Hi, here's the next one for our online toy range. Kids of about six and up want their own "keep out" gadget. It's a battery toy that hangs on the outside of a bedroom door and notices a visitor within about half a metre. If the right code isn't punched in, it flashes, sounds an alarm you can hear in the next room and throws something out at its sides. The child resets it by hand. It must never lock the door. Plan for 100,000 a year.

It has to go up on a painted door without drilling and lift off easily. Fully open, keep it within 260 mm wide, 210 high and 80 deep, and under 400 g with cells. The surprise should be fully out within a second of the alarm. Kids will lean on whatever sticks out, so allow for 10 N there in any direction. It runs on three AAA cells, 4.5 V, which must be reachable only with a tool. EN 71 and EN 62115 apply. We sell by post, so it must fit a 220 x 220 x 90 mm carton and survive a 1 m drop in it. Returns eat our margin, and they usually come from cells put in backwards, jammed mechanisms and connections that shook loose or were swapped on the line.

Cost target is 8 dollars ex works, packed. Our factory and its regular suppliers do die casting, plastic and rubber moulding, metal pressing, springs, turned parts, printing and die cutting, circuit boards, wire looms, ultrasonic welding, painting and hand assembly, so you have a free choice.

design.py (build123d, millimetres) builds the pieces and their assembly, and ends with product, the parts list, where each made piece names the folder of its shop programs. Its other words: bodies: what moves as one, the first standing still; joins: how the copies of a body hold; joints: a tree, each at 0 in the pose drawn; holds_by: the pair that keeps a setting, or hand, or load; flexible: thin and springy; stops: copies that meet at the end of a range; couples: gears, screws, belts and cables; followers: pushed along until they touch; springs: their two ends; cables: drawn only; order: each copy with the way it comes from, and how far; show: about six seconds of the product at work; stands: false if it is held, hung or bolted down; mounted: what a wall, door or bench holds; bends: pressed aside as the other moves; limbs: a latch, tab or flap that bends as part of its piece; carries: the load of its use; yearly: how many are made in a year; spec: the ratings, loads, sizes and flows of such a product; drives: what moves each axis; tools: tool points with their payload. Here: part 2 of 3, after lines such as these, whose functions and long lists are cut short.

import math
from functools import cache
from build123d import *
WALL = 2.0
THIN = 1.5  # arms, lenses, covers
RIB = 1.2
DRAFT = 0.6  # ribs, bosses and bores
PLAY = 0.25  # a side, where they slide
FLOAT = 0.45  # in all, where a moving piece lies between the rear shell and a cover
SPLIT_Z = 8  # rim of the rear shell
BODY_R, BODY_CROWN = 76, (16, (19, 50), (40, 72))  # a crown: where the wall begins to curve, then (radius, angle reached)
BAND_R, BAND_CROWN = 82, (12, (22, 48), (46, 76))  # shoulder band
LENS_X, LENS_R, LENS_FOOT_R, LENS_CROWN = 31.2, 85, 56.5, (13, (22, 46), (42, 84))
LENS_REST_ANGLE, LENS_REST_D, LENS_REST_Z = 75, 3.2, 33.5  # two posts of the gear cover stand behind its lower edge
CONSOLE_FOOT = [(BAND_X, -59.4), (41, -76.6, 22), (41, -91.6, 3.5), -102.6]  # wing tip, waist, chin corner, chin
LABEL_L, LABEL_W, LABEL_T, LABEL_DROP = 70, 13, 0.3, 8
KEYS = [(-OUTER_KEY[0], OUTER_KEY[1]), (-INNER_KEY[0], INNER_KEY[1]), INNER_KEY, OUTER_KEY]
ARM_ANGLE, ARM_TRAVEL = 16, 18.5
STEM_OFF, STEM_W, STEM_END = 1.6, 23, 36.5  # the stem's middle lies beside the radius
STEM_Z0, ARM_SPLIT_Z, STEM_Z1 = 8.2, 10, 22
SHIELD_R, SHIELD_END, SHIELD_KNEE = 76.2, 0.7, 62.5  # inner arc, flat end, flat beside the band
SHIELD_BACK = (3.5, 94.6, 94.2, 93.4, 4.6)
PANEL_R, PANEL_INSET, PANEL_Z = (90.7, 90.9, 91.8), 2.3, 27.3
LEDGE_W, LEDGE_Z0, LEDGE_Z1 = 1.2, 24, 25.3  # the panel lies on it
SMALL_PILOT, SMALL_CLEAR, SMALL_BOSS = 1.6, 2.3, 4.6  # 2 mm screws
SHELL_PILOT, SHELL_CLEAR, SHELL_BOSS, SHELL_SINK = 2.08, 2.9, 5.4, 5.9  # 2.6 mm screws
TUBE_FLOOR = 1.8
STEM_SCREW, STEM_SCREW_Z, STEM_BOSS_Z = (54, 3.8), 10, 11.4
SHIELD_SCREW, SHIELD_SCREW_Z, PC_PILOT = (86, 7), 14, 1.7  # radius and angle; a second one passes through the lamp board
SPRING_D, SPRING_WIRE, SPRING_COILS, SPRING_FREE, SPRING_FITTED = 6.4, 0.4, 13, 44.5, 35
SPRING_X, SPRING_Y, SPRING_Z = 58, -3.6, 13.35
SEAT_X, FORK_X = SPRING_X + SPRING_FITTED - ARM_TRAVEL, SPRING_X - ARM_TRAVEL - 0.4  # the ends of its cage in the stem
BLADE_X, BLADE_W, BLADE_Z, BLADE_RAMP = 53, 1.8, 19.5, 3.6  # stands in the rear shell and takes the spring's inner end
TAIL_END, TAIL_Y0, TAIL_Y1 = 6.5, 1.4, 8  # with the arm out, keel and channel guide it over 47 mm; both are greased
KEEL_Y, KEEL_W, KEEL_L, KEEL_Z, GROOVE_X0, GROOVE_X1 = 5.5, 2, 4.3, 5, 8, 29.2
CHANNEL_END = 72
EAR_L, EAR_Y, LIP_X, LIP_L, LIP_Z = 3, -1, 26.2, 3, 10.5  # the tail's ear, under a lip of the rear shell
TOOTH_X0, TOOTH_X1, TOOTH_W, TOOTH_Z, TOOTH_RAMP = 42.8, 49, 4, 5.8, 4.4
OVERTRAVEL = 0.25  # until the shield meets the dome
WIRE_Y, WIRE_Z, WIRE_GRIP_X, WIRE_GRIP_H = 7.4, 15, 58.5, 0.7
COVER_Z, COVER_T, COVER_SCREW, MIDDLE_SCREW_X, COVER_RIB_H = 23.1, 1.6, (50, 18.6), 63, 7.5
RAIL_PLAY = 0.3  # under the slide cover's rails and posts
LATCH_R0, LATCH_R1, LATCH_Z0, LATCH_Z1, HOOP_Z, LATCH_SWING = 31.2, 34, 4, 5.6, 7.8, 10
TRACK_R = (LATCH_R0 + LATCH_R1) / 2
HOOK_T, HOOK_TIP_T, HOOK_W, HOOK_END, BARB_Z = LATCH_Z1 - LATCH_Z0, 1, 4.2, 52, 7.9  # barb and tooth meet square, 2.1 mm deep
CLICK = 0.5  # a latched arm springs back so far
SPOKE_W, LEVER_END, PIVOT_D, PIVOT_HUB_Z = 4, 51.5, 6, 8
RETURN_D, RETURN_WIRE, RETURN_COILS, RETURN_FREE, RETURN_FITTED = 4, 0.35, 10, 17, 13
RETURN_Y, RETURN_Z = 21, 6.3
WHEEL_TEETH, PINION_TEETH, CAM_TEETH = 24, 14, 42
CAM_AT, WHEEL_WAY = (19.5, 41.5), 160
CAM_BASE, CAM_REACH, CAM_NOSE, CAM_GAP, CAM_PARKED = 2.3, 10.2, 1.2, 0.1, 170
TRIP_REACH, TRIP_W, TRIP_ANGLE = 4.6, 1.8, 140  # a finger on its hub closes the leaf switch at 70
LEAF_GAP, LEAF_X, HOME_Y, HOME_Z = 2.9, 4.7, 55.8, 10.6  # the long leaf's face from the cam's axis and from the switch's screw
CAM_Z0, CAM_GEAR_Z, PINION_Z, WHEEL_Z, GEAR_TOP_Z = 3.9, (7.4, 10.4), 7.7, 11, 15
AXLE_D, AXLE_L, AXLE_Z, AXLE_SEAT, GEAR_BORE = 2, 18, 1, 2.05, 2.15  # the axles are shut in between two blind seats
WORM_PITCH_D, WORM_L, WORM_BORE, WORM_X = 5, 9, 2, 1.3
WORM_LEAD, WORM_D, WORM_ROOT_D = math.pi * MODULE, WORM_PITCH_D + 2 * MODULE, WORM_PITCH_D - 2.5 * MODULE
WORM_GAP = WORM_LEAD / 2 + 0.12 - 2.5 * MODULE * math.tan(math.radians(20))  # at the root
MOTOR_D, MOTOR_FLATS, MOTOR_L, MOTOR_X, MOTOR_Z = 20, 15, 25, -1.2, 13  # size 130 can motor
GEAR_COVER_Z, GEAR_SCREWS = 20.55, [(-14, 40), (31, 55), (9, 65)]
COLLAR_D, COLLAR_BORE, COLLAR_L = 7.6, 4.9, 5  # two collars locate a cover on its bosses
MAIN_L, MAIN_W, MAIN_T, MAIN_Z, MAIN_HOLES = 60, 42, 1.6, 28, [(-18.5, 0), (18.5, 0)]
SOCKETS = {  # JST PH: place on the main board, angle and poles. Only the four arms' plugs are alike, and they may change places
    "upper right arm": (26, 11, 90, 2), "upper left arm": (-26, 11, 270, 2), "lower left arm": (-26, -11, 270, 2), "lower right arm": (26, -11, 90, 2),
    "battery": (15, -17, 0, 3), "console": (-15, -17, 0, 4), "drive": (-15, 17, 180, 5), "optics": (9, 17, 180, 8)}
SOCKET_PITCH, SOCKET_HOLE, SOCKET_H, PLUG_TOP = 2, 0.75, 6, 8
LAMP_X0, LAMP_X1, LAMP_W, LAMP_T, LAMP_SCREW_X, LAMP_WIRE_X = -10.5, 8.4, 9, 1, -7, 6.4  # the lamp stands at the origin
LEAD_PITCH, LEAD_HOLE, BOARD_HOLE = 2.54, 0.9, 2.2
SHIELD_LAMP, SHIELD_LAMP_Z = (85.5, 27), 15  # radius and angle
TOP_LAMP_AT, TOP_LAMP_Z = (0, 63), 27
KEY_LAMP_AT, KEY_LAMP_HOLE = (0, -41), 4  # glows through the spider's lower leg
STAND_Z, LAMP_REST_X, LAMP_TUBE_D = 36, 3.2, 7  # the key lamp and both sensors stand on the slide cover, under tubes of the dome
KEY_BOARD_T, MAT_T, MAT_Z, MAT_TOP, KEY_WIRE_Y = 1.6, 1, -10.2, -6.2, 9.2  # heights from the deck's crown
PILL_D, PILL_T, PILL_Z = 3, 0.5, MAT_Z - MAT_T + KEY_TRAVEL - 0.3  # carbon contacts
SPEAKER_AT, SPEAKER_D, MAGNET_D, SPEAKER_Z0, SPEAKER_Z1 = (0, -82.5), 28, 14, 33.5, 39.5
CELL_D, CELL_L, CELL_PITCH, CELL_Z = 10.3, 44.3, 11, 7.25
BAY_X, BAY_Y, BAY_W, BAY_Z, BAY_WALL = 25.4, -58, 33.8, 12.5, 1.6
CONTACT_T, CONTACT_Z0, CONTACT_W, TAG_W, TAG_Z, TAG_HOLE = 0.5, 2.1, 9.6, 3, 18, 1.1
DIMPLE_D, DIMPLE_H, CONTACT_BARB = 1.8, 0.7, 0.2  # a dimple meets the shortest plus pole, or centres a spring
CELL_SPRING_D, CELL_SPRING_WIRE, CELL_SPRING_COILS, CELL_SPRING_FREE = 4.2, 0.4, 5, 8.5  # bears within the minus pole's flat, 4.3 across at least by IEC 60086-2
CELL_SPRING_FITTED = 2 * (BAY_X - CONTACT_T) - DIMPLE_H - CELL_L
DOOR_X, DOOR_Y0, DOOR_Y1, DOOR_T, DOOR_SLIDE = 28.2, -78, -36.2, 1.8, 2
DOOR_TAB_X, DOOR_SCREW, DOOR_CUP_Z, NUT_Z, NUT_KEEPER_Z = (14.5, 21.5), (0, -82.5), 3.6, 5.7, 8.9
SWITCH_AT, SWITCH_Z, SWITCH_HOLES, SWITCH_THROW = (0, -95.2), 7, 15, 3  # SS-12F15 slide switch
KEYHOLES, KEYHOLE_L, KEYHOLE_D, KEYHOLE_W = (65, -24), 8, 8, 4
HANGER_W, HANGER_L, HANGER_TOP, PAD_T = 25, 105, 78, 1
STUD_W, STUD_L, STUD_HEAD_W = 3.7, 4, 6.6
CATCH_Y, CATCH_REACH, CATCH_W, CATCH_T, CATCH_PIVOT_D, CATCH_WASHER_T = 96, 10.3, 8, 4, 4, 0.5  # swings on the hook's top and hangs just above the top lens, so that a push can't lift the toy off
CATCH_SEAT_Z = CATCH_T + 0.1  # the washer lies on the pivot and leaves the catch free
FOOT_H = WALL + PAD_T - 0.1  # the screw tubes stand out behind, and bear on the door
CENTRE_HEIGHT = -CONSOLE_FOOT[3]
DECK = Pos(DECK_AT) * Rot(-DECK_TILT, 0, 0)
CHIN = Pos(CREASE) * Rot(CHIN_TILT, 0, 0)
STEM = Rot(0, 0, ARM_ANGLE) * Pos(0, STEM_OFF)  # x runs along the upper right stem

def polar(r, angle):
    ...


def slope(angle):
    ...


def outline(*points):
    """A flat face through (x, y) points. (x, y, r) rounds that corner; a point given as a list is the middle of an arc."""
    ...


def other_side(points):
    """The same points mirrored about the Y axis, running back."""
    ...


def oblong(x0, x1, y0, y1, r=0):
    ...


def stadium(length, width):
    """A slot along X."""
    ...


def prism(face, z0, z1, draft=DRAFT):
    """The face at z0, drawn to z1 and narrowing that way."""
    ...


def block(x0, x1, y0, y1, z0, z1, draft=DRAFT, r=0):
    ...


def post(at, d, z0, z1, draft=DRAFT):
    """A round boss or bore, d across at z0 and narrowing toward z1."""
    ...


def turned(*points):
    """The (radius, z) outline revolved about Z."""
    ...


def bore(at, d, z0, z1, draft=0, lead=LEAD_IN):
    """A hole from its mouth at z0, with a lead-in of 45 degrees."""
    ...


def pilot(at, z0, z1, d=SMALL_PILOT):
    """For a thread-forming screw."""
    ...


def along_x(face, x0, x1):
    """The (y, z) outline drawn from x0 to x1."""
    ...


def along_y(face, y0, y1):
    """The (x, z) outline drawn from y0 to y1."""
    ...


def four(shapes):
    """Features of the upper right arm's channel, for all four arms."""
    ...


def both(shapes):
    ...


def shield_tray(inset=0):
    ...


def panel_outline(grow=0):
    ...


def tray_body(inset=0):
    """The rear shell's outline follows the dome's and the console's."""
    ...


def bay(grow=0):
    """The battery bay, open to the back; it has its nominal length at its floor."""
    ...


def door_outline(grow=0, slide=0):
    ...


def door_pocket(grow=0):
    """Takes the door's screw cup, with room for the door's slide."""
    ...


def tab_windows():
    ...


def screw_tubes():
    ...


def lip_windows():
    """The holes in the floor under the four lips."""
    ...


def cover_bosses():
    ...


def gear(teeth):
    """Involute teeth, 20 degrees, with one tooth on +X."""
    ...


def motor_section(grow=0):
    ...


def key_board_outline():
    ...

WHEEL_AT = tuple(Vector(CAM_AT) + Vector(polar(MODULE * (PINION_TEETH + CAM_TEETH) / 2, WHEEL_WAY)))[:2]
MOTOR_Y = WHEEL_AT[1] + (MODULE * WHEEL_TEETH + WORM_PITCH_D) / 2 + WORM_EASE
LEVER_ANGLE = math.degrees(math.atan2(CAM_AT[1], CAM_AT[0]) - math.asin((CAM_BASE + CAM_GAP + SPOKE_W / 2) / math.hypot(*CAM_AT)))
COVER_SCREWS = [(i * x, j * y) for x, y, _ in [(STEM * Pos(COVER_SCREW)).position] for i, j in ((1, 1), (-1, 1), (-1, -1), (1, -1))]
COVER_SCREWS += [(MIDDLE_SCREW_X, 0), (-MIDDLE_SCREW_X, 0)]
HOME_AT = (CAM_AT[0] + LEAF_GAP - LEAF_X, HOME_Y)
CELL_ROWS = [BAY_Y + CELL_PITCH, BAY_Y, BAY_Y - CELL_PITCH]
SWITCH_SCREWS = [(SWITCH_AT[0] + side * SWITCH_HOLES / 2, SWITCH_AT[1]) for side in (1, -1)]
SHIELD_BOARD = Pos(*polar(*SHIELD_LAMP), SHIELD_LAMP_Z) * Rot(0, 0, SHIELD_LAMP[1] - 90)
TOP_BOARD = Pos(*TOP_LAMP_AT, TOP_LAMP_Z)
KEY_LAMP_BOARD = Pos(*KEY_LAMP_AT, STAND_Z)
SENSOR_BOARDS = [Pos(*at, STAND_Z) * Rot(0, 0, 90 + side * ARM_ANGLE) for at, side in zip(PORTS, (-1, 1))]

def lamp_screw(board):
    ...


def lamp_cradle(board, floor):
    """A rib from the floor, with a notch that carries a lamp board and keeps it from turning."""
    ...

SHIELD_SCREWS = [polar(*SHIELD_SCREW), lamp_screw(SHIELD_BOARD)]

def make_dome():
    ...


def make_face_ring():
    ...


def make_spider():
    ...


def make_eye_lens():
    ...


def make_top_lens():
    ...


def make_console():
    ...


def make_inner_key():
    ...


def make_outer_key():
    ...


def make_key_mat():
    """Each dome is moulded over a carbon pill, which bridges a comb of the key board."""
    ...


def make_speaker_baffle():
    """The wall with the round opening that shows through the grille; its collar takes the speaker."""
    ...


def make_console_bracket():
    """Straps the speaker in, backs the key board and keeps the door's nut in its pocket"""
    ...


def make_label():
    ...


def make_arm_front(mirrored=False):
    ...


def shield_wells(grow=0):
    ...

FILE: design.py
def make_arm_back(mirrored=False):
    floor, half, cage, slot = SHIELD_BACK[0] + THIN - 0.3, STEM_W / 2, SPRING_D / 2 + PLAY, BLADE_W / 2 + 0.4
    top = SPRING_Z + SPRING_D / 2 - PLAY
    with BuildPart() as arm:
        add(shield_tray())
        fillet(arm.faces().sort_by(Axis.Z)[0].edges(), 0.8)
        add(STEM * along_x(outline((half, ARM_SPLIT_Z), (-half, ARM_SPLIT_Z), (0.05 - half, STEM_Z0, 1), (half - 0.05, STEM_Z0, 1)), STEM_END, SHIELD_R + 2))
        add(shield_tray(THIN), mode=Mode.SUBTRACT)
        # The tail, with its ear and the keel that runs in the rear shell's groove
        tail = [(TAIL_END, EAR_Y, 0.6), (TAIL_END + EAR_L, EAR_Y), (TAIL_END + EAR_L, TAIL_Y0), (STEM_END - 6, TAIL_Y0, 4), (STEM_END + 0.5, SPRING_Y + slot + 0.2), (STEM_END + 0.5, half - 1), (TAIL_END, TAIL_Y1, 0.6)]
        add(STEM * prism(outline(*tail), STEM_Z0, ARM_SPLIT_Z, 0))
        add(STEM * block(TAIL_END, TAIL_END + KEEL_L, KEEL_Y - KEEL_W / 2, KEEL_Y + KEEL_W / 2, STEM_Z0, KEEL_Z, r=0.4))
        # The spring's cage holds it compressed; the rear shell's blade comes in through the slot
        add(STEM * block(FORK_X - 1.7, SEAT_X + 1.4, SPRING_Y - cage - RIB, SPRING_Y + cage + RIB, ARM_SPLIT_Z, top))
        trough = STEM * block(FORK_X - 0.07, SEAT_X + 0.07, SPRING_Y - cage - 0.06, SPRING_Y + cage + 0.06, top, ARM_SPLIT_Z)
        mouth = STEM * block(FORK_X - 0.6, SEAT_X + 0.5, SPRING_Y - cage - 0.4, SPRING_Y + cage + 0.4, top, top - 1, 30)
        way_in = [STEM * block(STEM_END - 1, end, SPRING_Y - slot, SPRING_Y + slot, ARM_SPLIT_Z, z, draft) for end, z, draft in ((SPRING_X + OVERTRAVEL + 0.35, STEM_Z0 - 1, 0), (FORK_X + 1, top + 1, -DRAFT))]
        add([trough, mouth, *way_in], mode=Mode.SUBTRACT)
        # The tooth that latches and stops the arm, and locating lips
        add(STEM * along_y(outline((TOOTH_X0, STEM_Z0 + 0.1), (TOOTH_X0 + TOOTH_RAMP, TOOTH_Z), (TOOTH_X1, TOOTH_Z), (TOOTH_X1, STEM_Z0 + 0.1)), -TOOTH_W / 2, TOOTH_W / 2))
        add([STEM * block(x, x + 8, side * (half - THIN - 0.2), side * (half - THIN - width), ARM_SPLIT_Z, ARM_SPLIT_Z + 1.4, 0) for x in (39, 64) for side, width in ((1, 1.3), (-1, 2))])
        # The leads lie side by side in a saddle, and are squeezed there when the stem's screw is tight
        saddle = block(WIRE_GRIP_X - 0.75, WIRE_GRIP_X + 0.75, WIRE_Y - 2.3, WIRE_Y + 2.3, ARM_SPLIT_Z, WIRE_Z + 1.6)
        add(STEM * (saddle - block(WIRE_GRIP_X - 2, WIRE_GRIP_X + 2, WIRE_Y - 1.1, WIRE_Y + 1.1, WIRE_Z + 2, WIRE_Z - WIRE_GRIP_H / 2, 0)))
        # A sunk screw in the stem, and two tubes whose screws draw panel, front and back together
        add(STEM * post(STEM_SCREW, 6.6, ARM_SPLIT_Z - 0.2, STEM_BOSS_Z, 0))
        add([STEM * post(STEM_SCREW, d, STEM_Z0, z, 0) for d, z in ((4.2, STEM_SCREW_Z), (SMALL_CLEAR, STEM_BOSS_Z))], mode=Mode.SUBTRACT)
        add([post(at, 7.2, floor, z) for at, z in zip(SHIELD_SCREWS, (SHIELD_LAMP_Z + LAMP_T, SHIELD_LAMP_Z))])
        add([*shield_wells(), *[post(at, SMALL_CLEAR, SHIELD_SCREW_Z - 1, SHIELD_LAMP_Z + 2, 0) for at in SHIELD_SCREWS]], mode=Mode.SUBTRACT)
        # The lamp board lies in a cradle, between two end stops
        stops = [block(x0, x1, -0.7, 0.7, floor - SHIELD_LAMP_Z, 1.5) for x0, x1 in ((LAMP_X0 - 2, LAMP_X0 - 0.05), (LAMP_X1 + 0.05, LAMP_X1 + 2))]
        stops += [block(LAMP_X0 - 1, LAMP_X0 + 1, -0.7, 0.7, floor - SHIELD_LAMP_Z, 0)]
        add([lamp_cradle(SHIELD_BOARD, floor), *[SHIELD_BOARD * stop for stop in stops]])
        if mirrored:
            mirror(about=Plane.YZ, mode=Mode.REPLACE)
    return arm.part


def make_panel(mirrored=False):
    foot = SHIELD_LAMP_Z + LAMP_T
    with BuildPart() as panel:
        add(prism(panel_outline(), LEDGE_Z1, PANEL_Z, 0))
        fillet(panel.faces().sort_by(Axis.Z)[-1].edges(), 0.6)
        # Screw bosses; one clamps the lamp board
        add([post(at, SMALL_BOSS, LEDGE_Z1, foot) for at in SHIELD_SCREWS])
        add([pilot(at, foot, LEDGE_Z1, PC_PILOT) for at in SHIELD_SCREWS], mode=Mode.SUBTRACT)
        if mirrored:
            mirror(about=Plane.YZ, mode=Mode.REPLACE)
    return panel.part


def make_right_arm_front():
    return make_arm_front()


def make_left_arm_front():
    return make_arm_front(mirrored=True)


def make_right_arm_back():
    return make_arm_back()


def make_left_arm_back():
    return make_arm_back(mirrored=True)


def make_right_panel():
    return make_panel()


def make_left_panel():
    return make_panel(mirrored=True)


# ======== Rear shell and what it carries
def make_rear_shell():
    floor, side = WALL - 0.2, STEM_W / 2 + 0.15
    lean = lambda z: (z - floor) * slope(DRAFT)
    with BuildPart() as shell:
        add(tray_body())
        fillet(shell.faces().sort_by(Axis.Z)[0].edges(), 0.6)
        add(tray_body(WALL), mode=Mode.SUBTRACT)
        # Lugs that locate the dome and the console on the rim
        lugs = [Rot(0, 0, angle) * Pos(r, 0) for angle, r in ((0, BODY_R), (50, BAND_R), (60, BAND_R), (-31, BODY_R))] + [Pos(CONSOLE_FOOT[2][0], -89)]
        for lug in lugs:
            profile = outline((-6, floor), (-1.2, floor), (-1.2, SPLIT_Z - 0.2), (-WALL - 0.15, SPLIT_Z - 0.2), (-WALL - 0.25, SPLIT_Z + 1.6), (-WALL - 0.8, SPLIT_Z + 2.4), (-4.2, SPLIT_Z + 2.4))
            add(both([lug * (along_y(profile, -2, 2) & block(-7, 0, -0.65, 0.65, 1, 12))]))
        # Tubes for the six shell screws, each with a collar for its boss and a foot behind
        add([tube for at, z in screw_tubes() for tube in (post(at, SHELL_SINK + 3, floor, z + 1.2), post(at, SHELL_SINK + 3, 0.1, -FOOT_H, 2))])
        add([cut for at, z in screw_tubes() for cut in (post(at, SHELL_SINK + 0.06, -FOOT_H - 0.1, z - TUBE_FLOOR), bore(at, SHELL_BOSS + 0.3, z + 1.2, z))], mode=Mode.SUBTRACT)
        add([post(at, SHELL_CLEAR, z - 3, z + 1, 0) for at, z in screw_tubes()], mode=Mode.SUBTRACT)
        # An arm's channel: side walls out to the dome, rails, stop rib and the slide cover's boss
        stop = TOOTH_X1 + ARM_TRAVEL - lean(TOOTH_Z) + 0.02
        channel = [block(38, 69, side, side + 1.7, floor, COVER_Z), block(46, 69, -side, -side - 1.7, floor, COVER_Z)]
        channel += [block(68, end, y * side, y * (side + 1.7), floor, z) for y in (1, -1) for end, z in ((CHANNEL_END, ARM_SPLIT_Z + 4), (CHANNEL_END + 1.7, SPLIT_Z - 0.4))]
        channel += [block(56, 74.3, y - 0.7, y + 0.7, floor, STEM_Z0 - 0.1) for y in (7.5, -7.5)] + [block(stop, stop + 1.5, -7.6, 7.6, floor, STEM_Z0 - 0.3)]
        channel += [block(stop + 1, 74.6, -0.7, 0.7, floor, STEM_Z0 - 0.4)]  # props the stop rib against the rim
        # The blade, whose ramp takes the spring off its cage's fork as the arm is laid in
        foot, knee = SPRING_X + lean(SPRING_Z - SPRING_D / 2), SPRING_Z + SPRING_D / 2 - 0.2
        blade = outline((BLADE_X - 1, floor), (foot + 5, floor), (foot + 5, 5), (SPRING_X, STEM_Z0 - 0.6), (SPRING_X, SPRING_Z - SPRING_D / 2), (SPRING_X - 0.06, knee), (SPRING_X - BLADE_RAMP, BLADE_Z), (BLADE_X - 1, BLADE_Z))
        channel += [along_y(blade, SPRING_Y - 2, SPRING_Y + 2) & block(BLADE_X, foot + 4, SPRING_Y - BLADE_W / 2, SPRING_Y + BLADE_W / 2, floor, BLADE_Z + 1)]
        # The keel's groove, braced at its outer end, and the lip over the tail's ear
        gap, rail = KEEL_W / 2 + 0.15, STEM_Z0 - 0.1
        lead_in = along_x(outline((KEEL_Y, rail - gap - 0.5), (KEEL_Y + gap + 0.6, rail + 0.1), (KEEL_Y - gap - 0.6, rail + 0.1)), 0, 40)
        channel += [block(GROOVE_X0, GROOVE_X1, KEEL_Y + y * gap, KEEL_Y + y * (gap + THIN), floor, rail) - lead_in for y in (1, -1)]
        channel += [block(GROOVE_X1 - 3.4, GROOVE_X1 - 2, KEEL_Y - gap - 1, KEEL_Y + gap + 4, floor, KEEL_Z - 0.4), block(LIP_X - 0.1, LIP_X + LIP_L + 0.1, EAR_Y - 2.2, TAIL_Y0 - 0.3, floor, LIP_Z + 1.4)]
        channel += [post(COVER_SCREW, SMALL_BOSS + 0.4, floor, COVER_Z), block(COVER_SCREW[0] - 0.7, COVER_SCREW[0] + 0.7, side + 1, COVER_SCREW[1], floor, COVER_Z - 2)]
        add(four([STEM * feature for feature in channel]))
        add(lip_windows(), mode=Mode.SUBTRACT)
        add(both([post((MIDDLE_SCREW_X, 0), SMALL_BOSS + 0.4, floor, COVER_Z), block(MIDDLE_SCREW_X - 0.7, MIDDLE_SCREW_X + 0.7, -6.6, 6.6, floor, COVER_Z - 2)]))
        # The latch ring's pivot, track and stop, and its spring's pocket, with a ramp that leads the spring in
        seat = SPOKE_W / 2 + RETURN_FITTED - lean(RETURN_Z - RETURN_D / 2)
        add([turned((TRACK_R - 0.6, floor), (TRACK_R + 0.6, floor), (TRACK_R + 0.55, LATCH_Z0 - 0.05), (TRACK_R - 0.55, LATCH_Z0 - 0.05)), post((0, 0), PIVOT_D + 2.4, floor, LATCH_Z0 - 0.05, 0), post((0, 0), PIVOT_D, floor, PIVOT_HUB_Z + 2.5)])
        add(post((0, 0), PIVOT_D - 2.4, PIVOT_HUB_Z + 3, WALL), mode=Mode.SUBTRACT)
        add([block(-SPOKE_W / 2, -SPOKE_W / 2 - 1.6, 23, 27, floor, LATCH_Z1 + 0.6), block(seat, seat + 1.5, RETURN_Y - 2.8, RETURN_Y + 2.8, floor, RETURN_Z + 2.6)])
        ramp = outline((seat + 0.2, floor), (seat + 7, floor), (seat + 7, RETURN_Z + 8), (seat + 4.6, RETURN_Z + 8), (seat + 0.2, RETURN_Z + 2.5))
        add(along_y(ramp, RETURN_Y - 2, RETURN_Y + 2) & block(seat, seat + 5.8, RETURN_Y - 0.7, RETURN_Y + 0.7, floor, RETURN_Z + 9))
        add([block(seat - 5, seat + 1.7, RETURN_Y + y * 2.2, RETURN_Y + y * 3.45, floor, RETURN_Z + 2.3) for y in (1, -1)] + [block(seat - 5, seat + 0.5, RETURN_Y - 0.6, RETURN_Y + 0.6, floor, RETURN_Z - RETURN_D / 2 - 0.1)])
        # The leaf switch's boss, and the wall that it stands against
        add([post(HOME_AT, SMALL_BOSS + 0.2, floor, HOME_Z), block(HOME_AT[0] - 3.5, HOME_AT[0] + 3.2, HOME_Y + 2.5, HOME_Y + 3.9, floor, HOME_Z + 2), block(HOME_AT[0] - 0.6, HOME_AT[0] + 0.6, HOME_Y, HOME_Y + 3, floor, HOME_Z - 0.3)])
        add(pilot(HOME_AT, HOME_Z, WALL), mode=Mode.SUBTRACT)
        # The gearbox's lower half: axle bosses, motor cradles and the gear cover's bosses
        add([post(CAM_AT, 5, floor, CAM_Z0 - 0.05, 0), post(WHEEL_AT, 4.8, floor, PINION_Z - 0.05), *[post(at, SMALL_BOSS + 0.4, floor, GEAR_COVER_Z) for at in GEAR_SCREWS]])
        add([bore(at, AXLE_SEAT, z - 0.05, AXLE_Z) for at, z in ((CAM_AT, CAM_Z0), (WHEEL_AT, PINION_Z))], mode=Mode.SUBTRACT)
        # The covers' tall bosses are cored from both ends
        add([cut for at, z in cover_bosses() for cut in (pilot(at, z, z - 7), post(at, 2.4, -0.1, z - 9.5))], mode=Mode.SUBTRACT)
        can = along_x(Pos(MOTOR_Y, MOTOR_Z) * motor_section(0.05), MOTOR_X - MOTOR_L, MOTOR_X)
        add([block(x - 0.75, x + 0.75, MOTOR_Y - 11.6, MOTOR_Y + 11.6, floor, MOTOR_Z - 0.5) - can for x in (MOTOR_X - 6, MOTOR_X - 20)])
        for x, d in ((MOTOR_X + 0.75, 6.2), (MOTOR_X - MOTOR_L - 0.75, 10.2)):
            notch = along_x(Pos(MOTOR_Y, MOTOR_Z) * Face(Wire.make_circle(d / 2)), x - 2, x + 2)
            add(block(x - 0.72, x + 0.72, MOTOR_Y - d / 2 - 1.3, MOTOR_Y + d / 2 + 1.3, floor, MOTOR_Z - 0.4) - notch)
        # Battery bay, door recess and nut pocket
        add([bay(BAY_WALL), prism(door_outline(1.8, DOOR_SLIDE), floor, DOOR_T + 1.8, 0), door_pocket(1.6), post(DOOR_SCREW, 8.4, 5, NUT_Z + 2.4)])
        add([bay(), prism(door_outline(0.2, DOOR_SLIDE), -1, DOOR_T, 0), door_pocket(), *tab_windows()], mode=Mode.SUBTRACT)
        with BuildSketch(Plane.XY.offset(NUT_Z)):
            with Locations(DOOR_SCREW):
                RegularPolygon(5.15 / 2, 6, major_radius=False)  # keys an ISO 4032 M2.5 nut
        extrude(amount=3, mode=Mode.SUBTRACT)
        # The captive screw's tip runs in a slot while the door slides
        add(Pos(DOOR_SCREW[0], DOOR_SCREW[1] - DOOR_SLIDE / 2) * Rot(0, 0, 90) * prism(stadium(2.9 + DOOR_SLIDE, 2.9), 3, NUT_Z, 0), mode=Mode.SUBTRACT)
        # Grooves for the contacts, low ribs between the cells, and slots for the solder tags
        lip, edge = BAY_X - CONTACT_T - 0.03, CELL_PITCH + CONTACT_W / 2
        parting = BAY_Y - CELL_PITCH / 2
        grooves = [block(lip - 1.1, lip, BAY_Y + y * (edge - 0.9), BAY_Y + y * (edge + 2), BAY_Z + 0.3, CONTACT_Z0 + 3, 0.5) for y in (1, -1)]
        grooves += [block(lip - 0.8, BAY_X + 1, BAY_Y + y * edge, BAY_Y + y * (edge + 1.8), BAY_Z + 0.3, CONTACT_Z0 + 3, 0.5) for y in (1, -1)]
        grooves += [block(lip - 1.1, lip, parting - 1.6, parting + 1.6, BAY_Z + 0.3, CONTACT_Z0 + 3, 0.5), block(lip - 0.8, BAY_X + 1, parting - 0.7, parting + 0.7, BAY_Z + 0.3, CONTACT_Z0 + 3, 0.5)]
        grooves += [block(-15, 15, parting - 0.6, parting + 0.6, BAY_Z + 0.3, BAY_Z - 2.6, 0)]
        # In front of each bridge contact's middle, a rib keeps a turned cell's flat end off the plus contact
        grooves += [block(lip - 1.1, lip, parting + CELL_PITCH - 1.6, parting + CELL_PITCH + 1.6, BAY_Z + 0.3, CONTACT_Z0 + 3, 0.5)]
        add([turn * groove for groove in grooves for turn in (Pos(), Pos(0, 2 * BAY_Y) * Rot(0, 0, 180))])
        add([block(x * (BAY_X - 1.1), x * (BAY_X + 0.25), y - TAG_W / 2 - 0.2, y + TAG_W / 2 + 0.2, BAY_Z - 0.01, BAY_Z + 3, 0) for x, y in ((-1, CELL_ROWS[0]), (1, CELL_ROWS[2]))], mode=Mode.SUBTRACT)
        # Power switch and keyholes
        add([post(at, SMALL_BOSS, floor, SWITCH_Z, 1) for at in SWITCH_SCREWS])
        add([pilot(at, SWITCH_Z, 0.9) for at in SWITCH_SCREWS], mode=Mode.SUBTRACT)
        with BuildSketch():
            with Locations(SWITCH_AT):
                RectangleRounded(9.6, 6.4, 1)
            with Locations(*[(0, y) for y in KEYHOLES]):
                Circle(KEYHOLE_D / 2)
                Rectangle(KEYHOLE_W, KEYHOLE_L, align=(Align.CENTER, Align.MIN))
        extrude(amount=WALL, mode=Mode.SUBTRACT)
    return shell.part


def make_latch_ring():
    """Four leaves on a stiff hoop duck under the arms' teeth one by one; turning the ring slides all four off at once."""
    face = TOOTH_X1 + CLICK
    barb = [(face, LATCH_Z1 - HOOK_TIP_T), (HOOK_END, LATCH_Z1 - HOOK_TIP_T + 0.3), (HOOK_END, LATCH_Z1), (face + 0.7, BARB_Z), (face, BARB_Z), (face, LATCH_Z1)]
    hook = outline((TRACK_R, LATCH_Z0), (LATCH_R1, LATCH_Z0), *barb, (TRACK_R, LATCH_Z1))
    with BuildPart() as ring:
        with BuildSketch(Plane.XY.offset(LATCH_Z0)):
            Circle(LATCH_R1)
            Circle(LATCH_R0, mode=Mode.SUBTRACT)
            Rectangle(SPOKE_W, 2 * TRACK_R)
            with Locations(Rot(0, 0, LEVER_ANGLE) * Pos((LATCH_R0 + LEVER_END) / 2, 0)):
                RectangleRounded(LEVER_END - LATCH_R0 - 0.6, SPOKE_W, 1)
        extrude(amount=LATCH_Z1 - LATCH_Z0)
        add(turned((LATCH_R0, LATCH_Z1), (LATCH_R1, LATCH_Z1), (LATCH_R1 - 0.05, HOOP_Z), (LATCH_R0 + 0.05, HOOP_Z)))
        add(four([STEM * along_y(hook, -HOOK_W / 2, HOOK_W / 2)]))
        # The lever's wall meets the cam
        add(Rot(0, 0, LEVER_ANGLE) * block(LATCH_R1 - 2, LEVER_END - 1.4, SPOKE_W / 2 - 1.3, SPOKE_W / 2, LATCH_Z1, CAM_GEAR_Z[0] - 0.5, 0))
        # Hub and spring pocket
        add(post((0, 0), PIVOT_D + 3, LATCH_Z0, PIVOT_HUB_Z))
        add(bore((0, 0), PIVOT_D + 0.3, LATCH_Z0, PIVOT_HUB_Z + 0.1, lead=0.4), mode=Mode.SUBTRACT)
        add(block(SPOKE_W / 2 - 1.4, SPOKE_W / 2, RETURN_Y - 3.5, RETURN_Y + 3.5, LATCH_Z1, RETURN_Z + 2.2, 0))
        add([block(SPOKE_W / 2 - 1.2, SPOKE_W / 2 + 2.2, RETURN_Y + y * 2.3, RETURN_Y + y * 3.5, LATCH_Z0, RETURN_Z + 0.6, 0) for y in (1, -1)])
    return ring.part


def collar(at, z, length):
    """Hangs under a cover at z, round the top of its boss."""
    return post(at, COLLAR_D, z, z - length) - bore(at, COLLAR_BORE, z - length, z, DRAFT, 0.5)

def make_slide_cover():
    top = COVER_Z + COVER_T
    side = [(10, KEY_LAMP_AT[1] - 7, 2), (10, -22.5, 2), (30, -22.5, 4), (39, -36.5, 4), (*polar(69.5, -31.7), 2), [69.5, 0], (*polar(69.5, 31.7), 2), (39, 36.5, 4), (30, 22.5, 4)]
    with BuildPart() as cover:
        add(prism(outline(*side, *other_side(side)), COVER_Z, top, 0))
        # Rails over the stems and the tails, and a rib over the latch spring
        add(four([STEM * block(40, 67, -4.6, -3.4, COVER_Z + 0.1, STEM_Z1 + RAIL_PLAY, 0), STEM * block(GROOVE_X0 + 1, GROOVE_X1 - 0.6, KEEL_Y - 0.65, KEEL_Y + 0.65, COVER_Z + 0.1, ARM_SPLIT_Z + RAIL_PLAY)]))
        add(block(8, 14, RETURN_Y - 0.7, RETURN_Y + 0.7, COVER_Z + 0.1, RETURN_Z + RETURN_D / 2 + RAIL_PLAY))
        # A tube holds the latch ring down at its hub, and a post between each two hooks at its hoop
        add([post((0, 0), PIVOT_D + 3.2, COVER_Z + 0.1, PIVOT_HUB_Z + FLOAT), *both([post((TRACK_R, 0), 2.4, COVER_Z + 0.1, HOOP_Z + RAIL_PLAY)])])
        add([post((0, 0), PIVOT_D + 0.5, top + 0.1, PIVOT_HUB_Z), bore((0, 0), PIVOT_D + 0.1, PIVOT_HUB_Z + FLOAT, PIVOT_HUB_Z + 1, lead=0.4)], mode=Mode.SUBTRACT)
        add(both([collar((MIDDLE_SCREW_X, 0), COVER_Z, 1.8)]))
        # A rib from screw to screw bridges each stem
        start, span = Vector(MIDDLE_SCREW_X, 0), Vector(COVER_SCREWS[0]) - Vector(MIDDLE_SCREW_X, 0)
        hump = [(3.4, top - 0.1), (span.length - 3.4, top - 0.1), (span.length - 3.5, top + 2), (0.6 * span.length, top + COVER_RIB_H), (0.3 * span.length, top + COVER_RIB_H), (3.5, top + 3)]
        rib = along_y(outline(*hump), -2, 2) & block(0, span.length, -0.85, 0.85, top - 0.2, top + COVER_RIB_H + 1)
        add(four([Plane(start, x_dir=span, z_dir=(0, 0, 1)).location * rib]))
        # The main board's bosses and rests
        add([post(at, SMALL_BOSS, top - 0.1, MAIN_Z) for at in MAIN_HOLES] + [post((0, y), 2.4, top - 0.1, MAIN_Z) for y in (10, -10)])
        add([pilot(at, MAIN_Z, COVER_Z - 0.1) for at in MAIN_HOLES], mode=Mode.SUBTRACT)
        # A peg and a cradle for each sensor's board and the key lamp's
        peg = turned((0, top - 0.1), (1.6, top - 0.1), (1.5, STAND_Z), (1, STAND_Z), (1, STAND_Z + 2), (0.6, STAND_Z + 2.5), (0, STAND_Z + 2.5))
        add([feature for board in (KEY_LAMP_BOARD, *SENSOR_BOARDS) for feature in (Pos(lamp_screw(board)) * peg, lamp_cradle(board, top - 0.1))])
        # Slots for the arms' leads, which slip in from the edge, and screw holes
        add(four([STEM * block(29, 41, WIRE_Y - 2.4, WIRE_Y + 3.6, COVER_Z, top + 1, 0, 2), STEM * block(29.5, 32, WIRE_Y + 2, WIRE_Y + 8, COVER_Z, top + 1, 0)]), mode=Mode.SUBTRACT)
        add([post(at, SMALL_CLEAR, COVER_Z, top, 0) for at in COVER_SCREWS], mode=Mode.SUBTRACT)
    return cover.part


def make_gear_cover():
    top, under = GEAR_COVER_Z + THIN, GEAR_COVER_Z + 0.1
    with BuildPart() as cover:
        add(prism(outline((-25, 36, 3), (12, 36), (15, 31, 3), (28, 31, 4), (37, 57, 4), (13, 69, 4), (-25, 67.5, 3)), GEAR_COVER_Z, top, 0))
        # The collars find their bosses before the axles meet their funnels; jaws stand beside the motor
        add([collar(at, GEAR_COVER_Z, COLLAR_L) for at in GEAR_SCREWS[:2]])
        add([post(at, 4.9, under, GEAR_TOP_Z + FLOAT) for at in (CAM_AT, WHEEL_AT)])
        add([bore(at, AXLE_SEAT, GEAR_TOP_Z + FLOAT, AXLE_Z + AXLE_L + 0.4, lead=0.6) for at in (CAM_AT, WHEEL_AT)], mode=Mode.SUBTRACT)
        can = along_x(Pos(MOTOR_Y, MOTOR_Z) * motor_section(0.05), MOTOR_X - MOTOR_L, MOTOR_X)
        add([block(x - 0.65, x + 0.65, MOTOR_Y - 11.4, MOTOR_Y + 11.4, under, MOTOR_Z + 2) - can for x in (MOTOR_X - 6, MOTOR_X - 20)])
        # Two posts take a push on the top lens
        add(both([post(polar(LENS_FOOT_R + THIN / 2, LENS_REST_ANGLE), LENS_REST_D, top - 0.1, LENS_REST_Z)]))
        # The top lamp's boss, and screw holes
        add(post(lamp_screw(TOP_BOARD), SMALL_BOSS, top - 0.1, TOP_LAMP_Z))
        add(pilot(lamp_screw(TOP_BOARD), TOP_LAMP_Z, GEAR_COVER_Z - 0.1), mode=Mode.SUBTRACT)
        add([post(at, SMALL_CLEAR, GEAR_COVER_Z, top, 0) for at in GEAR_SCREWS], mode=Mode.SUBTRACT)
    return cover.part


def cam_outline():
    """Half an eccentric on the -Y side, the nose on +X, a straight flank and the base circle."""
    nose = Vector(CAM_REACH - CAM_NOSE, 0)
    flank = math.degrees(math.acos((CAM_BASE - CAM_NOSE) / nose.X))
    on_nose = lambda angle: tuple(nose + Vector(polar(CAM_NOSE, angle)))[:2]
    rise = [(-CAM_BASE, 0), [(CAM_REACH - CAM_BASE) / 2, -(CAM_REACH + CAM_BASE) / 2], (CAM_REACH, 0)]
    return outline(*rise, list(on_nose(flank / 2)), on_nose(flank), polar(CAM_BASE, flank), list(polar(CAM_BASE, 90 + flank / 2)))


def make_cam_gear():
    z0, z1 = CAM_GEAR_Z
    with BuildPart() as cam:
        add(prism(gear(CAM_TEETH), z0, z1, 0))
        add(turned((3.6, z0 + 1.6), (8, z0 + 1.6), (8.1, z1 + 0.1), (3.5, z1 + 0.1)), mode=Mode.SUBTRACT)
        add([prism(cam_outline(), z0, CAM_Z0, 0), post((0, 0), 4.8, z1 - 0.1, GEAR_TOP_Z)])
        add(Pos(4.8, -1.9) * Rot(0, 0, 18) * prism(stadium(7.4, 3.8), CAM_Z0 - 0.1, z0), mode=Mode.SUBTRACT)  # cores the cam out
        add(Rot(0, 0, TRIP_ANGLE) * Pos(TRIP_REACH / 2, 0) * prism(stadium(TRIP_REACH, TRIP_W), z0 + 1, GEAR_TOP_Z - 0.3))
        add(bore((0, 0), GEAR_BORE, CAM_Z0, GEAR_TOP_Z + 1), mode=Mode.SUBTRACT)
    return cam.part


def make_worm_wheel():
    with BuildPart() as wheel:
        add(prism(gear(PINION_TEETH), PINION_Z, WHEEL_Z, 0))
        add(prism(gear(WHEEL_TEETH), WHEEL_Z, GEAR_TOP_Z, 0))
        add(turned((2.6, WHEEL_Z + 1.8), (4, WHEEL_Z + 1.8), (4.1, GEAR_TOP_Z + 0.1), (2.5, GEAR_TOP_Z + 0.1)), mode=Mode.SUBTRACT)
        add(bore((0, 0), GEAR_BORE, PINION_Z, GEAR_TOP_Z + 1), mode=Mode.SUBTRACT)
    return wheel.part


def coil(d, wire, length):
    with BuildPart() as spring:
        with BuildSketch():
            Circle(d / 2)
            Circle(d / 2 - wire, mode=Mode.SUBTRACT)
        extrude(amount=length)
    return spring.part


def make_arm_spring():
    return coil(SPRING_D, SPRING_WIRE, SPRING_FITTED)


def make_latch_spring():
    return coil(RETURN_D, RETURN_WIRE, RETURN_FITTED)


def make_cell_spring():
    return coil(CELL_SPRING_D, CELL_SPRING_WIRE, CELL_SPRING_FITTED)


def contact_corners(cells, tag):
    """A contact's outline: x across the cells, y into the bay; a barb on each edge bites into its groove."""
    x, top = (CONTACT_W + (cells - 1) * CELL_PITCH) / 2, BAY_Z - 0.05
    side = [(x - 0.25, CONTACT_Z0, 0.6), (x - 0.25, top - 4), (x + CONTACT_BARB, top - 3.6), (x + CONTACT_BARB, top - 3.2), (x - 0.3, top, 0.4)]
    side += [(TAG_W / 2, top), (TAG_W / 2, TAG_Z, 1)] if tag else []
    return [*side, *other_side(side)]


def dimple_places(cells):
    return [((k - (cells - 1) / 2) * CELL_PITCH, CELL_Z) for k in range(cells)]


def dimples(cells, z):
    return [Pos(*at, z) * turned((0, 0), (DIMPLE_D / 2 + DIMPLE_H, 0), (DIMPLE_D / 2, DIMPLE_H), (0, DIMPLE_H)) for at in dimple_places(cells)]


def make_bridge_contact():
    with BuildPart() as contact:
        extrude(outline(*contact_corners(2, False)), CONTACT_T, (0, 0, 1))
        add(dimples(2, CONTACT_T))
        add(dimples(2, 0), mode=Mode.SUBTRACT)
    return contact.part


def make_end_contact():
    with BuildPart() as contact:
        extrude(outline(*contact_corners(1, True)), CONTACT_T, (0, 0, 1))
        add(dimples(1, CONTACT_T))
        add([*dimples(1, 0), post((0, TAG_Z - TAG_W / 2), TAG_HOLE, 0, CONTACT_T, 0)], mode=Mode.SUBTRACT)
    return contact.part


def make_battery_door():
    tab = outline((DOOR_Y1 - 1.2, DOOR_T - 0.2), (DOOR_Y1, DOOR_T - 0.2), (DOOR_Y1, WALL + PLAY), (DOOR_Y1 + 1.4, WALL + PLAY), (DOOR_Y1 + 1.8, WALL + 0.55), (DOOR_Y1 + 1.8, WALL + 1.45), (DOOR_Y1 - 1.2, WALL + 1.45))
    with BuildPart() as door:
        add(prism(door_outline(), 0.05, DOOR_T, 0))
        add(both([along_x(tab, *DOOR_TAB_X)]))
        add([block(x - 0.6, x + 0.6, BAY_Y - 14, BAY_Y + 14, DOOR_T - 0.1, CELL_Z - CELL_D / 2 - 0.12, 0) for x in (12, -12)])
        add(post(DOOR_SCREW, 8, DOOR_T - 0.1, DOOR_CUP_Z, 0))
        add([post(DOOR_SCREW, 5.5, 0, DOOR_CUP_Z - 1.3, 0), post(DOOR_SCREW, 2.7, 0, DOOR_CUP_Z, 0)], mode=Mode.SUBTRACT)
    return door.part


def stud_windows():
    """Through the plate, on both sides of each stud's neck, up to its head."""
    return both([block(STUD_W / 2, STUD_HEAD_W / 2 + 0.2, y + KEYHOLE_L - STUD_L - 0.2, y + KEYHOLE_L + 0.2, -WALL - 0.1, WALL + 0.3) for y in KEYHOLES])


def make_door_hook():
    with BuildPart() as hook:
        add(block(-HANGER_W / 2, HANGER_W / 2, HANGER_TOP - HANGER_L, HANGER_TOP, -WALL - 0.05, -0.05, 0, 5))
        # A tongue above the toy carries the catch's pivot
        add(block(-CATCH_W / 2 - 3, CATCH_W / 2 + 3, HANGER_TOP - 8, CATCH_Y + 5, -WALL - 0.05, -0.05, 0, 5))
        add(post((0, CATCH_Y), CATCH_PIVOT_D, -0.1, CATCH_SEAT_Z))
        add([block(-STUD_HEAD_W / 2, STUD_HEAD_W / 2, y + KEYHOLE_L - STUD_L, y + KEYHOLE_L, -0.1, WALL + 1.7) for y in KEYHOLES])
        add([*stud_windows(), pilot((0, CATCH_Y), CATCH_SEAT_Z, -WALL - 0.15)], mode=Mode.SUBTRACT)
    return hook.part


def make_hook_catch():
    """Its end is round about the pivot, so a push from below can't turn it."""
    x = CATCH_W / 2
    y = -math.sqrt(CATCH_REACH**2 - x**2)
    with BuildPart() as catch:
        add(Pos(0, CATCH_Y) * prism(outline((-x, y, 1), [0, -CATCH_REACH], (x, y, 1), (x, 0), [0, x], (-x, 0)), 0, CATCH_T, 0))
        add(bore((0, CATCH_Y), CATCH_PIVOT_D + 0.3, 0, CATCH_T + 0.1, lead=0.4), mode=Mode.SUBTRACT)
    return catch.part


def make_hook_pad():
    with BuildPart() as pad:
        with BuildSketch():
            RectangleRounded(HANGER_W, HANGER_L, 5)
        extrude(amount=PAD_T)
    return pad.part


# ======== Boards, bare
def bare_board(shape, thickness, holes):
    with BuildPart() as board:
        extrude(shape, thickness, (0, 0, 1))
        add([post(at, d, 0, thickness, 0) for at, d in holes], mode=Mode.SUBTRACT)
    return board.part


def pole_places(poles):
    return [(k - (poles - 1) / 2) * SOCKET_PITCH for k in range(poles)]


def socket_pins(x, y, angle, poles):
    return [tuple(Vector(x, y) + Vector(polar(along, angle)))[:2] for along in pole_places(poles)]


def make_main_board():
    pins = [(at, SOCKET_HOLE) for place in SOCKETS.values() for at in socket_pins(*place)]
    pins += [((0, side * LEAD_PITCH / 2), LEAD_HOLE) for side in (1, -1)]  # the eye's lamp
    return bare_board(oblong(-MAIN_L / 2, MAIN_L / 2, -MAIN_W / 2, MAIN_W / 2, 1), MAIN_T, pins + [(at, BOARD_HOLE) for at in MAIN_HOLES])


def make_key_board():
    return bare_board(key_board_outline(), KEY_BOARD_T, [((side * LEAD_PITCH / 2, KEY_WIRE_Y), LEAD_HOLE) for side in (1, -1)])


def make_lamp_board():
    leads = [((x, side * LEAD_PITCH / 2), LEAD_HOLE) for x in (0, LAMP_WIRE_X) for side in (1, -1)]
    return bare_board(oblong(LAMP_X0, LAMP_X1, -LAMP_W / 2, LAMP_W / 2), LAMP_T, leads + [((LAMP_SCREW_X, 0), BOARD_HOLE)])


# ======== Bought parts
def pan_screw(d, length, head_d, head_h, point):
    with BuildPart() as screw:
        add(turned((0, -length), (d / 2 - point[0], -length), (d / 2, point[1] - length), (d / 2, 0), (head_d / 2, 0), (head_d / 2, 0.55 * head_h), (0.34 * head_d, head_h), (0, head_h)))
        add([Rot(0, 0, angle) * block(-0.27 * head_d, 0.27 * head_d, -0.11 * d, 0.11 * d, 0.35 * head_h, head_h, 0) for angle in (0, 90)], mode=Mode.SUBTRACT)
    return screw.part


def tapping_screw(d, length):
    return pan_screw(d, length, 1.9 * d, 0.83 * d, (0.4 * d, 0.8 * d))


def make_door_screw():
    return pan_screw(2.5, 6, 5, 2.1, (0.3, 0.3))


def make_door_nut():
    with BuildPart() as nut:
        with BuildSketch():
            RegularPolygon(2.5, 6, major_radius=False)
            Circle(1.25, mode=Mode.SUBTRACT)
        extrude(amount=2)
    return nut.part


def make_retaining_washer():
    return coil(5, 1.26, 0.5)


def make_catch_washer():
    return coil(6, 1.9, CATCH_WASHER_T)


def make_axle():
    with BuildPart() as pin:
        Cylinder(AXLE_D / 2, AXLE_L, align=(Align.CENTER, Align.CENTER, Align.MIN))
        chamfer(pin.edges().filter_by(GeomType.CIRCLE), 0.2)
    return pin.part


def make_cell():
    with BuildPart() as cell:
        add(turned((0, 0), (CELL_D / 2 - 0.4, 0), (CELL_D / 2, 0.5), (CELL_D / 2, CELL_L - 1.7), (CELL_D / 2 - 0.4, CELL_L - 1.2), (1.85, CELL_L - 1.2), (1.85, CELL_L), (0, CELL_L)))
    return cell.part


def make_motor():
    """The shaft runs along +Z from the front face; the flats face Y."""
    with BuildPart() as motor:
        extrude(motor_section(), MOTOR_L, (0, 0, -1))
        add([post((0, 0), 6, 0, 1.6, 0), post((0, 0), 10, -MOTOR_L, -MOTOR_L - 2, 0)])
        add([block(x - 0.15, x + 0.15, 2.5, 4.5, -MOTOR_L, -MOTOR_L - 3, 0) for x in (6, -6)])  # terminals
        add(post((0, 0), 2.06, 2, -MOTOR_L, 0), mode=Mode.SUBTRACT)
    return motor.part


def make_motor_shaft():
    with BuildPart() as shaft:
        add(post((0, 0), WORM_BORE, 0.1 - MOTOR_L, 9.5, 0))
        add(post((0, 0), WORM_BORE + 0.03, 3, 9, 0))  # straight knurl
    return shaft.part


def make_worm():
    """Comes on the motor's shaft. One start, right-handed; the groove crosses +X at z = 0."""
    root, out = WORM_ROOT_D / 2, WORM_D / 2 + 0.15
    wide = WORM_GAP / 2 + (out - root) * slope(20)
    section = Rot(90, 0, 0) * outline((root, -WORM_GAP / 2), (out, -wide), (out, wide), (root, WORM_GAP / 2))
    groove = Solid.sweep(section, Wire([Edge.make_helix(WORM_LEAD, WORM_LEAD, root)]), is_frenet=True)
    with BuildPart() as worm:
        add(post((0, 0), WORM_D, 0, WORM_L, 0))
        for k in range(-1, math.ceil(WORM_L / WORM_LEAD) + 1):
            add(Pos(0, 0, k * WORM_LEAD) * groove, mode=Mode.SUBTRACT, clean=False)
        add(post((0, 0), WORM_BORE, -1, WORM_L + 1, 0), mode=Mode.SUBTRACT, clean=False)
    return worm.part


def make_key_pill():
    with BuildPart() as pill:
        Cylinder(PILL_D / 2, PILL_T, align=(Align.CENTER, Align.CENTER, Align.MIN))
    return pill.part


def make_lamp():
    """A 3 mm leaded LED or phototransistor, its flange on the board."""
    with BuildPart() as lamp:
        add(turned((0, 0), (1.9, 0), (1.9, 1), (1.5, 1), (1.5, 3.7), [1.06, 4.76], (0, 5.2)))
        add([post((0, side * LEAD_PITCH / 2), 0.7, 0.1, -LAMP_T - 1, 0) for side in (1, -1)])
    return lamp.part


def plug_nose(poles, grip=0):
    last = pole_places(poles)[-1]
    return block(-last - 1.4 - grip, last + 1.4 + grip, -2.2, 1.2, 1.2, SOCKET_H, 0) + block(0.3 - last, last - 0.3, 0, 1.7, 2.5, SOCKET_H, 0)


def make_socket(poles=2):
    half = pole_places(poles)[-1] + 1.95
    with BuildPart() as socket:
        add(block(-half, half, -2.8, 1.7, 0, SOCKET_H, 0))
        add(plug_nose(poles), mode=Mode.SUBTRACT)
        add([post((x, 0), 0.64, 0.1, -3.4, 0) for x in pole_places(poles)])
    return socket.part


def make_plug(poles=2):
    half = pole_places(poles)[-1] + 1.9
    with BuildPart() as plug:
        add([plug_nose(poles, 0.02), block(-half, half, -2.8, 1.7, SOCKET_H, PLUG_TOP, 0)])
    return plug.part


def make_speaker():
    height = SPEAKER_Z1 - SPEAKER_Z0
    with BuildPart() as speaker:
        add(turned((0, 0), (MAGNET_D / 2, 0), (MAGNET_D / 2, 3), (SPEAKER_D / 2, 3.6), (SPEAKER_D / 2, height), (SPEAKER_D / 2 - 1.8, height), (5, height - 1.6), [2.6, height - 0.9], (0, height - 0.7)))
        add([block(x - 1, x + 1, 10, 12.5, 2.8, 3.8, 0) for x in (3, -3)])  # solder pads
    return speaker.part


def make_power_switch():
    """The face of its mounting plate lies on z = 0; the knob points to -Z."""
    with BuildPart() as switch:
        add([block(-9.75, 9.75, -2.85, 2.85, 0, 0.5, 0), block(-5.3, 5.3, -2.85, 2.85, 0, 5.5, 0)])
        add([block(x - 0.2, x + 0.2, -0.8, 0.8, 5.5, 9, 0) for x in (-3, 0, 3)])  # terminals
        add([post((side * SWITCH_HOLES / 2, 0), 2.2, 0, 0.5, 0) for side in (1, -1)], mode=Mode.SUBTRACT)
        add([block(-1.55 - SWITCH_THROW / 2, 1.55 + SWITCH_THROW / 2, -1.55, 1.55, 0, 1, 0), block(-3.02 - SWITCH_THROW / 2, 3.02 + SWITCH_THROW / 2, -2.05, 2.05, 0.5, 3.1, 0)], mode=Mode.SUBTRACT)
    return switch.part


def make_switch_knob():
    with BuildPart() as knob:
        add([block(-1.5, 1.5, -1.5, 1.5, 0.2 - SWITCH_Z, 1, 0), block(-3, 3, -2, 2, 0.55, 3.05, 0)])
    return knob.part


def make_leaf_switch():
    """Its screw hole stands at the origin."""
    with BuildPart() as switch:
        add([block(-2.5, 4, -2.5, 2.5, 0, 1.2, 0), block(3, 8, -2.5, 2.5, 0, 4.4, 0)])
        add([block(x - 0.1, x + 0.1, 2.5, 5.5, 1.4, 3.2, 0) for x in (4.3, 6.7)])  # terminals
        add(post((0, 0), 2.2, 0, 1.2, 0), mode=Mode.SUBTRACT)
    return switch.part


def make_switch_leaves():
    with BuildPart() as leaves:
        add([block(LEAF_X + x0, LEAF_X + x1, -2.5, end, 0.8, 3.8, 0) for x0, x1, end in ((0, 0.15, -15.5), (1.05, 1.2, -14.5), (0, 1.2, -2.7))])
    return leaves.part


# ======== Where the copies stand
ON_DOOR = Pos(0, 0, CENTRE_HEIGHT) * Rot(90, 0, 0)
FRONT, BACK = [0, -1, 0], [0, 1, 0]
FLIP = Rot(180, 0, 0)  # a screw driven from behind
ARMS = {"upper right arm": (1, 1), "upper left arm": (-1, 1), "lower left arm": (-1, -1), "lower right arm": (1, -1)}
RIGHT_HANDED = [name for name, (i, j) in ARMS.items() if i == j]
LEFT_HANDED = [name for name, (i, j) in ARMS.items() if i != j]


def world(*point):
    x, y, z = (*point, 0)[:3]
    return [x, -z, y + CENTRE_HEIGHT]


def way(x, y, z):
    return [x, -z, y]


def arm_way(name):
    (i, j), (x, y) = ARMS[name], polar(1, ARM_ANGLE)
    return i * x, j * y, 0


def arm_point(name, frame, out=ARM_TRAVEL):
    """A point of the upper right arm, carried over to this arm."""
    (i, j), (x, y, z) = ARMS[name], frame.position
    return Vector(i * x, j * y, z) + out * Vector(arm_way(name))


def arm_place(name):
    return ON_DOOR * Pos(ARM_TRAVEL * Vector(arm_way(name))) * Rot(0, 0, 90 - 90 * ARMS[name][1])


def shield_board(name):
    origin = arm_point(name, SHIELD_BOARD)
    return Plane(origin, x_dir=arm_point(name, SHIELD_BOARD * Pos(1, 0)) - origin, z_dir=(0, 0, 1)).location


def arm_spring_ends(name):
    return [arm_point(name, STEM * Pos(x, SPRING_Y, SPRING_Z), 0) for x in (SPRING_X, SPRING_X + SPRING_FITTED)]


def pointing(origin, direction):
    return ON_DOOR * Plane(origin, z_dir=direction).location


def contact_place(side, y):
    """Against the bay's right (1) or left (-1) end wall."""
    return ON_DOOR * Plane((side * BAY_X, y, 0), x_dir=(0, -side, 0), z_dir=(-side, 0, 0)).location


LAMP_BOARDS = [*[shield_board(name) for name in ARMS], KEY_LAMP_BOARD, TOP_BOARD, *SENSOR_BOARDS]
LAMPS = [*[f"Red lamp-{k}" for k in range(1, 6)], "Yellow lamp-1", "Infrared emitter-1", "Phototransistor-1"]
EYE_LAMP = "Red lamp-6"  # on the main board
ARM_SCREWS = [STEM * Pos(*STEM_SCREW, STEM_SCREW_Z), *[Pos(*at, SHIELD_SCREW_Z) for at in SHIELD_SCREWS]]
CELL_WAYS = [-1, 1, -1]  # where each cell's plus pole points
# The teeth stand in mesh, with the cam parked in its dwell
CAM_TURN = LEVER_ANGLE - 90 - CAM_PARKED
WHEEL_TURN = WHEEL_WAY + 180 + ((WHEEL_WAY - CAM_TURN) * CAM_TEETH / 360 % 1 + 0.5) * 360 / PINION_TEETH
WORM_TURN = (WORM_X - WHEEL_AT[0] - (90 - WHEEL_TURN) * WHEEL_TEETH / 360 * WORM_LEAD) / WORM_LEAD * 360 % 360

if __name__ == "__main__":
    small_screw, shell_screw, pill = tapping_screw(2, 6), tapping_screw(2.6, 8), make_key_pill()
    right_front, right_back, right_panel = make_right_arm_front(), make_right_arm_back(), make_right_panel()
    left_front, left_back, left_panel = make_left_arm_front(), make_left_arm_back(), make_left_panel()
    inner_key, outer_key, lamp, lamp_board, socket, plug = make_inner_key(), make_outer_key(), make_lamp(), make_lamp_board(), make_socket(), make_plug()
    arm_spring, cell, cell_spring, bridge, end_contact, axle = make_arm_spring(), make_cell(), make_cell_spring(), make_bridge_contact(), make_end_contact(), make_axle()
    on_lamp_board = [ON_DOOR * board * Pos(0, 0, LAMP_T) for board in LAMP_BOARDS]
    on_main_board = {name: ON_DOOR * Pos(x, y, MAIN_Z + MAIN_T) * Rot(0, 0, angle) for name, (x, y, angle, _) in SOCKETS.items()}
    poles = {name: place[3] for name, place in SOCKETS.items()}
    motor_place = ON_DOOR * Plane((MOTOR_X, MOTOR_Y, MOTOR_Z), x_dir=(0, 1, 0), z_dir=(1, 0, 0)).location
    worm_place = ON_DOOR * Plane((WORM_X, MOTOR_Y, MOTOR_Z), x_dir=(0, -1, 0), z_dir=(1, 0, 0)).location * Rot(0, 0, WORM_TURN)
    cell_end = BAY_X - CONTACT_T
    assembly = Compound(children=[
        ON_DOOR * make_rear_shell(),  # Rear shell-1
        ON_DOOR * make_dome(),  # Dome-1
        ON_DOOR * make_face_ring(),  # Face ring-1
        ON_DOOR * make_spider(),  # Spider-1
        ON_DOOR * make_eye_lens(),  # Eye lens-1
        ON_DOOR * make_top_lens(),  # Top lens-1
        ON_DOOR * make_console(),  # Console-1
        ON_DOOR * CHIN * Pos(0, -LABEL_DROP) * make_label(),  # Label-1
        *[ON_DOOR * DECK * Pos(at) * Rot(0, 0, 180 * (at[0] < 0)) * inner_key for at in KEYS[1:3]],  # Inner key
        *[ON_DOOR * DECK * Pos(at) * Rot(0, 0, 180 * (at[0] < 0)) * outer_key for at in KEYS[::3]],  # Outer key
        ON_DOOR * DECK * make_key_mat(),  # Key mat-1
        *[ON_DOOR * DECK * Pos(*at, PILL_Z) * pill for at in KEYS],  # Key pill
        ON_DOOR * DECK * Pos(0, 0, MAT_Z - MAT_T) * Rot(0, 180, 0) * make_key_board(),  # Key board-1
        ON_DOOR * Pos(*SPEAKER_AT, SPEAKER_Z0) * make_speaker(),  # Speaker-1
        ON_DOOR * make_speaker_baffle(),  # Speaker baffle-1
        ON_DOOR * make_console_bracket(),  # Console bracket-1
        *[arm_place(name) * right_front for name in RIGHT_HANDED],  # Right arm front
        *[arm_place(name) * left_front for name in LEFT_HANDED],  # Left arm front
        *[arm_place(name) * right_back for name in RIGHT_HANDED],  # Right arm back
        *[arm_place(name) * left_back for name in LEFT_HANDED],  # Left arm back
        *[arm_place(name) * right_panel for name in RIGHT_HANDED],  # Right panel
        *[arm_place(name) * left_panel for name in LEFT_HANDED],  # Left panel
        *[pointing(arm_spring_ends(name)[0], arm_way(name)) * arm_spring for name in ARMS],  # Arm spring
        ON_DOOR * make_latch_ring(),  # Latch ring-1
        pointing((SPOKE_W / 2, RETURN_Y, RETURN_Z), (1, 0, 0)) * make_latch_spring(),  # Latch spring-1
        ON_DOOR * make_slide_cover(),  # Slide cover-1
        ON_DOOR * make_gear_cover(),  # Gear cover-1
        ON_DOOR * Pos(CAM_AT) * Rot(0, 0, CAM_TURN) * make_cam_gear(),  # Cam gear-1
        ON_DOOR * Pos(WHEEL_AT) * Rot(0, 0, WHEEL_TURN) * make_worm_wheel(),  # Worm wheel-1
        *[ON_DOOR * Pos(*at, AXLE_Z) * axle for at in (CAM_AT, WHEEL_AT)],  # Axle
        worm_place * make_worm(),  # Worm-1
        motor_place * make_motor(),  # Motor-1
        motor_place * make_motor_shaft(),  # Motor shaft-1
        ON_DOOR * Pos(*HOME_AT, HOME_Z) * make_leaf_switch(),  # Leaf switch-1
        ON_DOOR * Pos(*HOME_AT, HOME_Z) * make_switch_leaves(),  # Switch leaves-1
        ON_DOOR * Pos(*SWITCH_AT, SWITCH_Z) * make_power_switch(),  # Power switch-1
        ON_DOOR * Pos(*SWITCH_AT, SWITCH_Z) * Pos(SWITCH_THROW / 2, 0) * make_switch_knob(),  # Switch knob-1
        ON_DOOR * Pos(0, 0, MAIN_Z) * make_main_board(),  # Main board-1
        *[on_main_board[name] * socket for name in ARMS],  # Socket
        *[on_main_board[name] * plug for name in ARMS],  # Plug
        on_main_board["battery"] * make_socket(poles["battery"]),  # Battery socket-1
        on_main_board["battery"] * make_plug(poles["battery"]),  # Battery plug-1
        on_main_board["console"] * make_socket(poles["console"]),  # Console socket-1
        on_main_board["console"] * make_plug(poles["console"]),  # Console plug-1
        on_main_board["drive"] * make_socket(poles["drive"]),  # Drive socket-1
        on_main_board["drive"] * make_plug(poles["drive"]),  # Drive plug-1
        on_main_board["optics"] * make_socket(poles["optics"]),  # Optics socket-1
        on_main_board["optics"] * make_plug(poles["optics"]),  # Optics plug-1
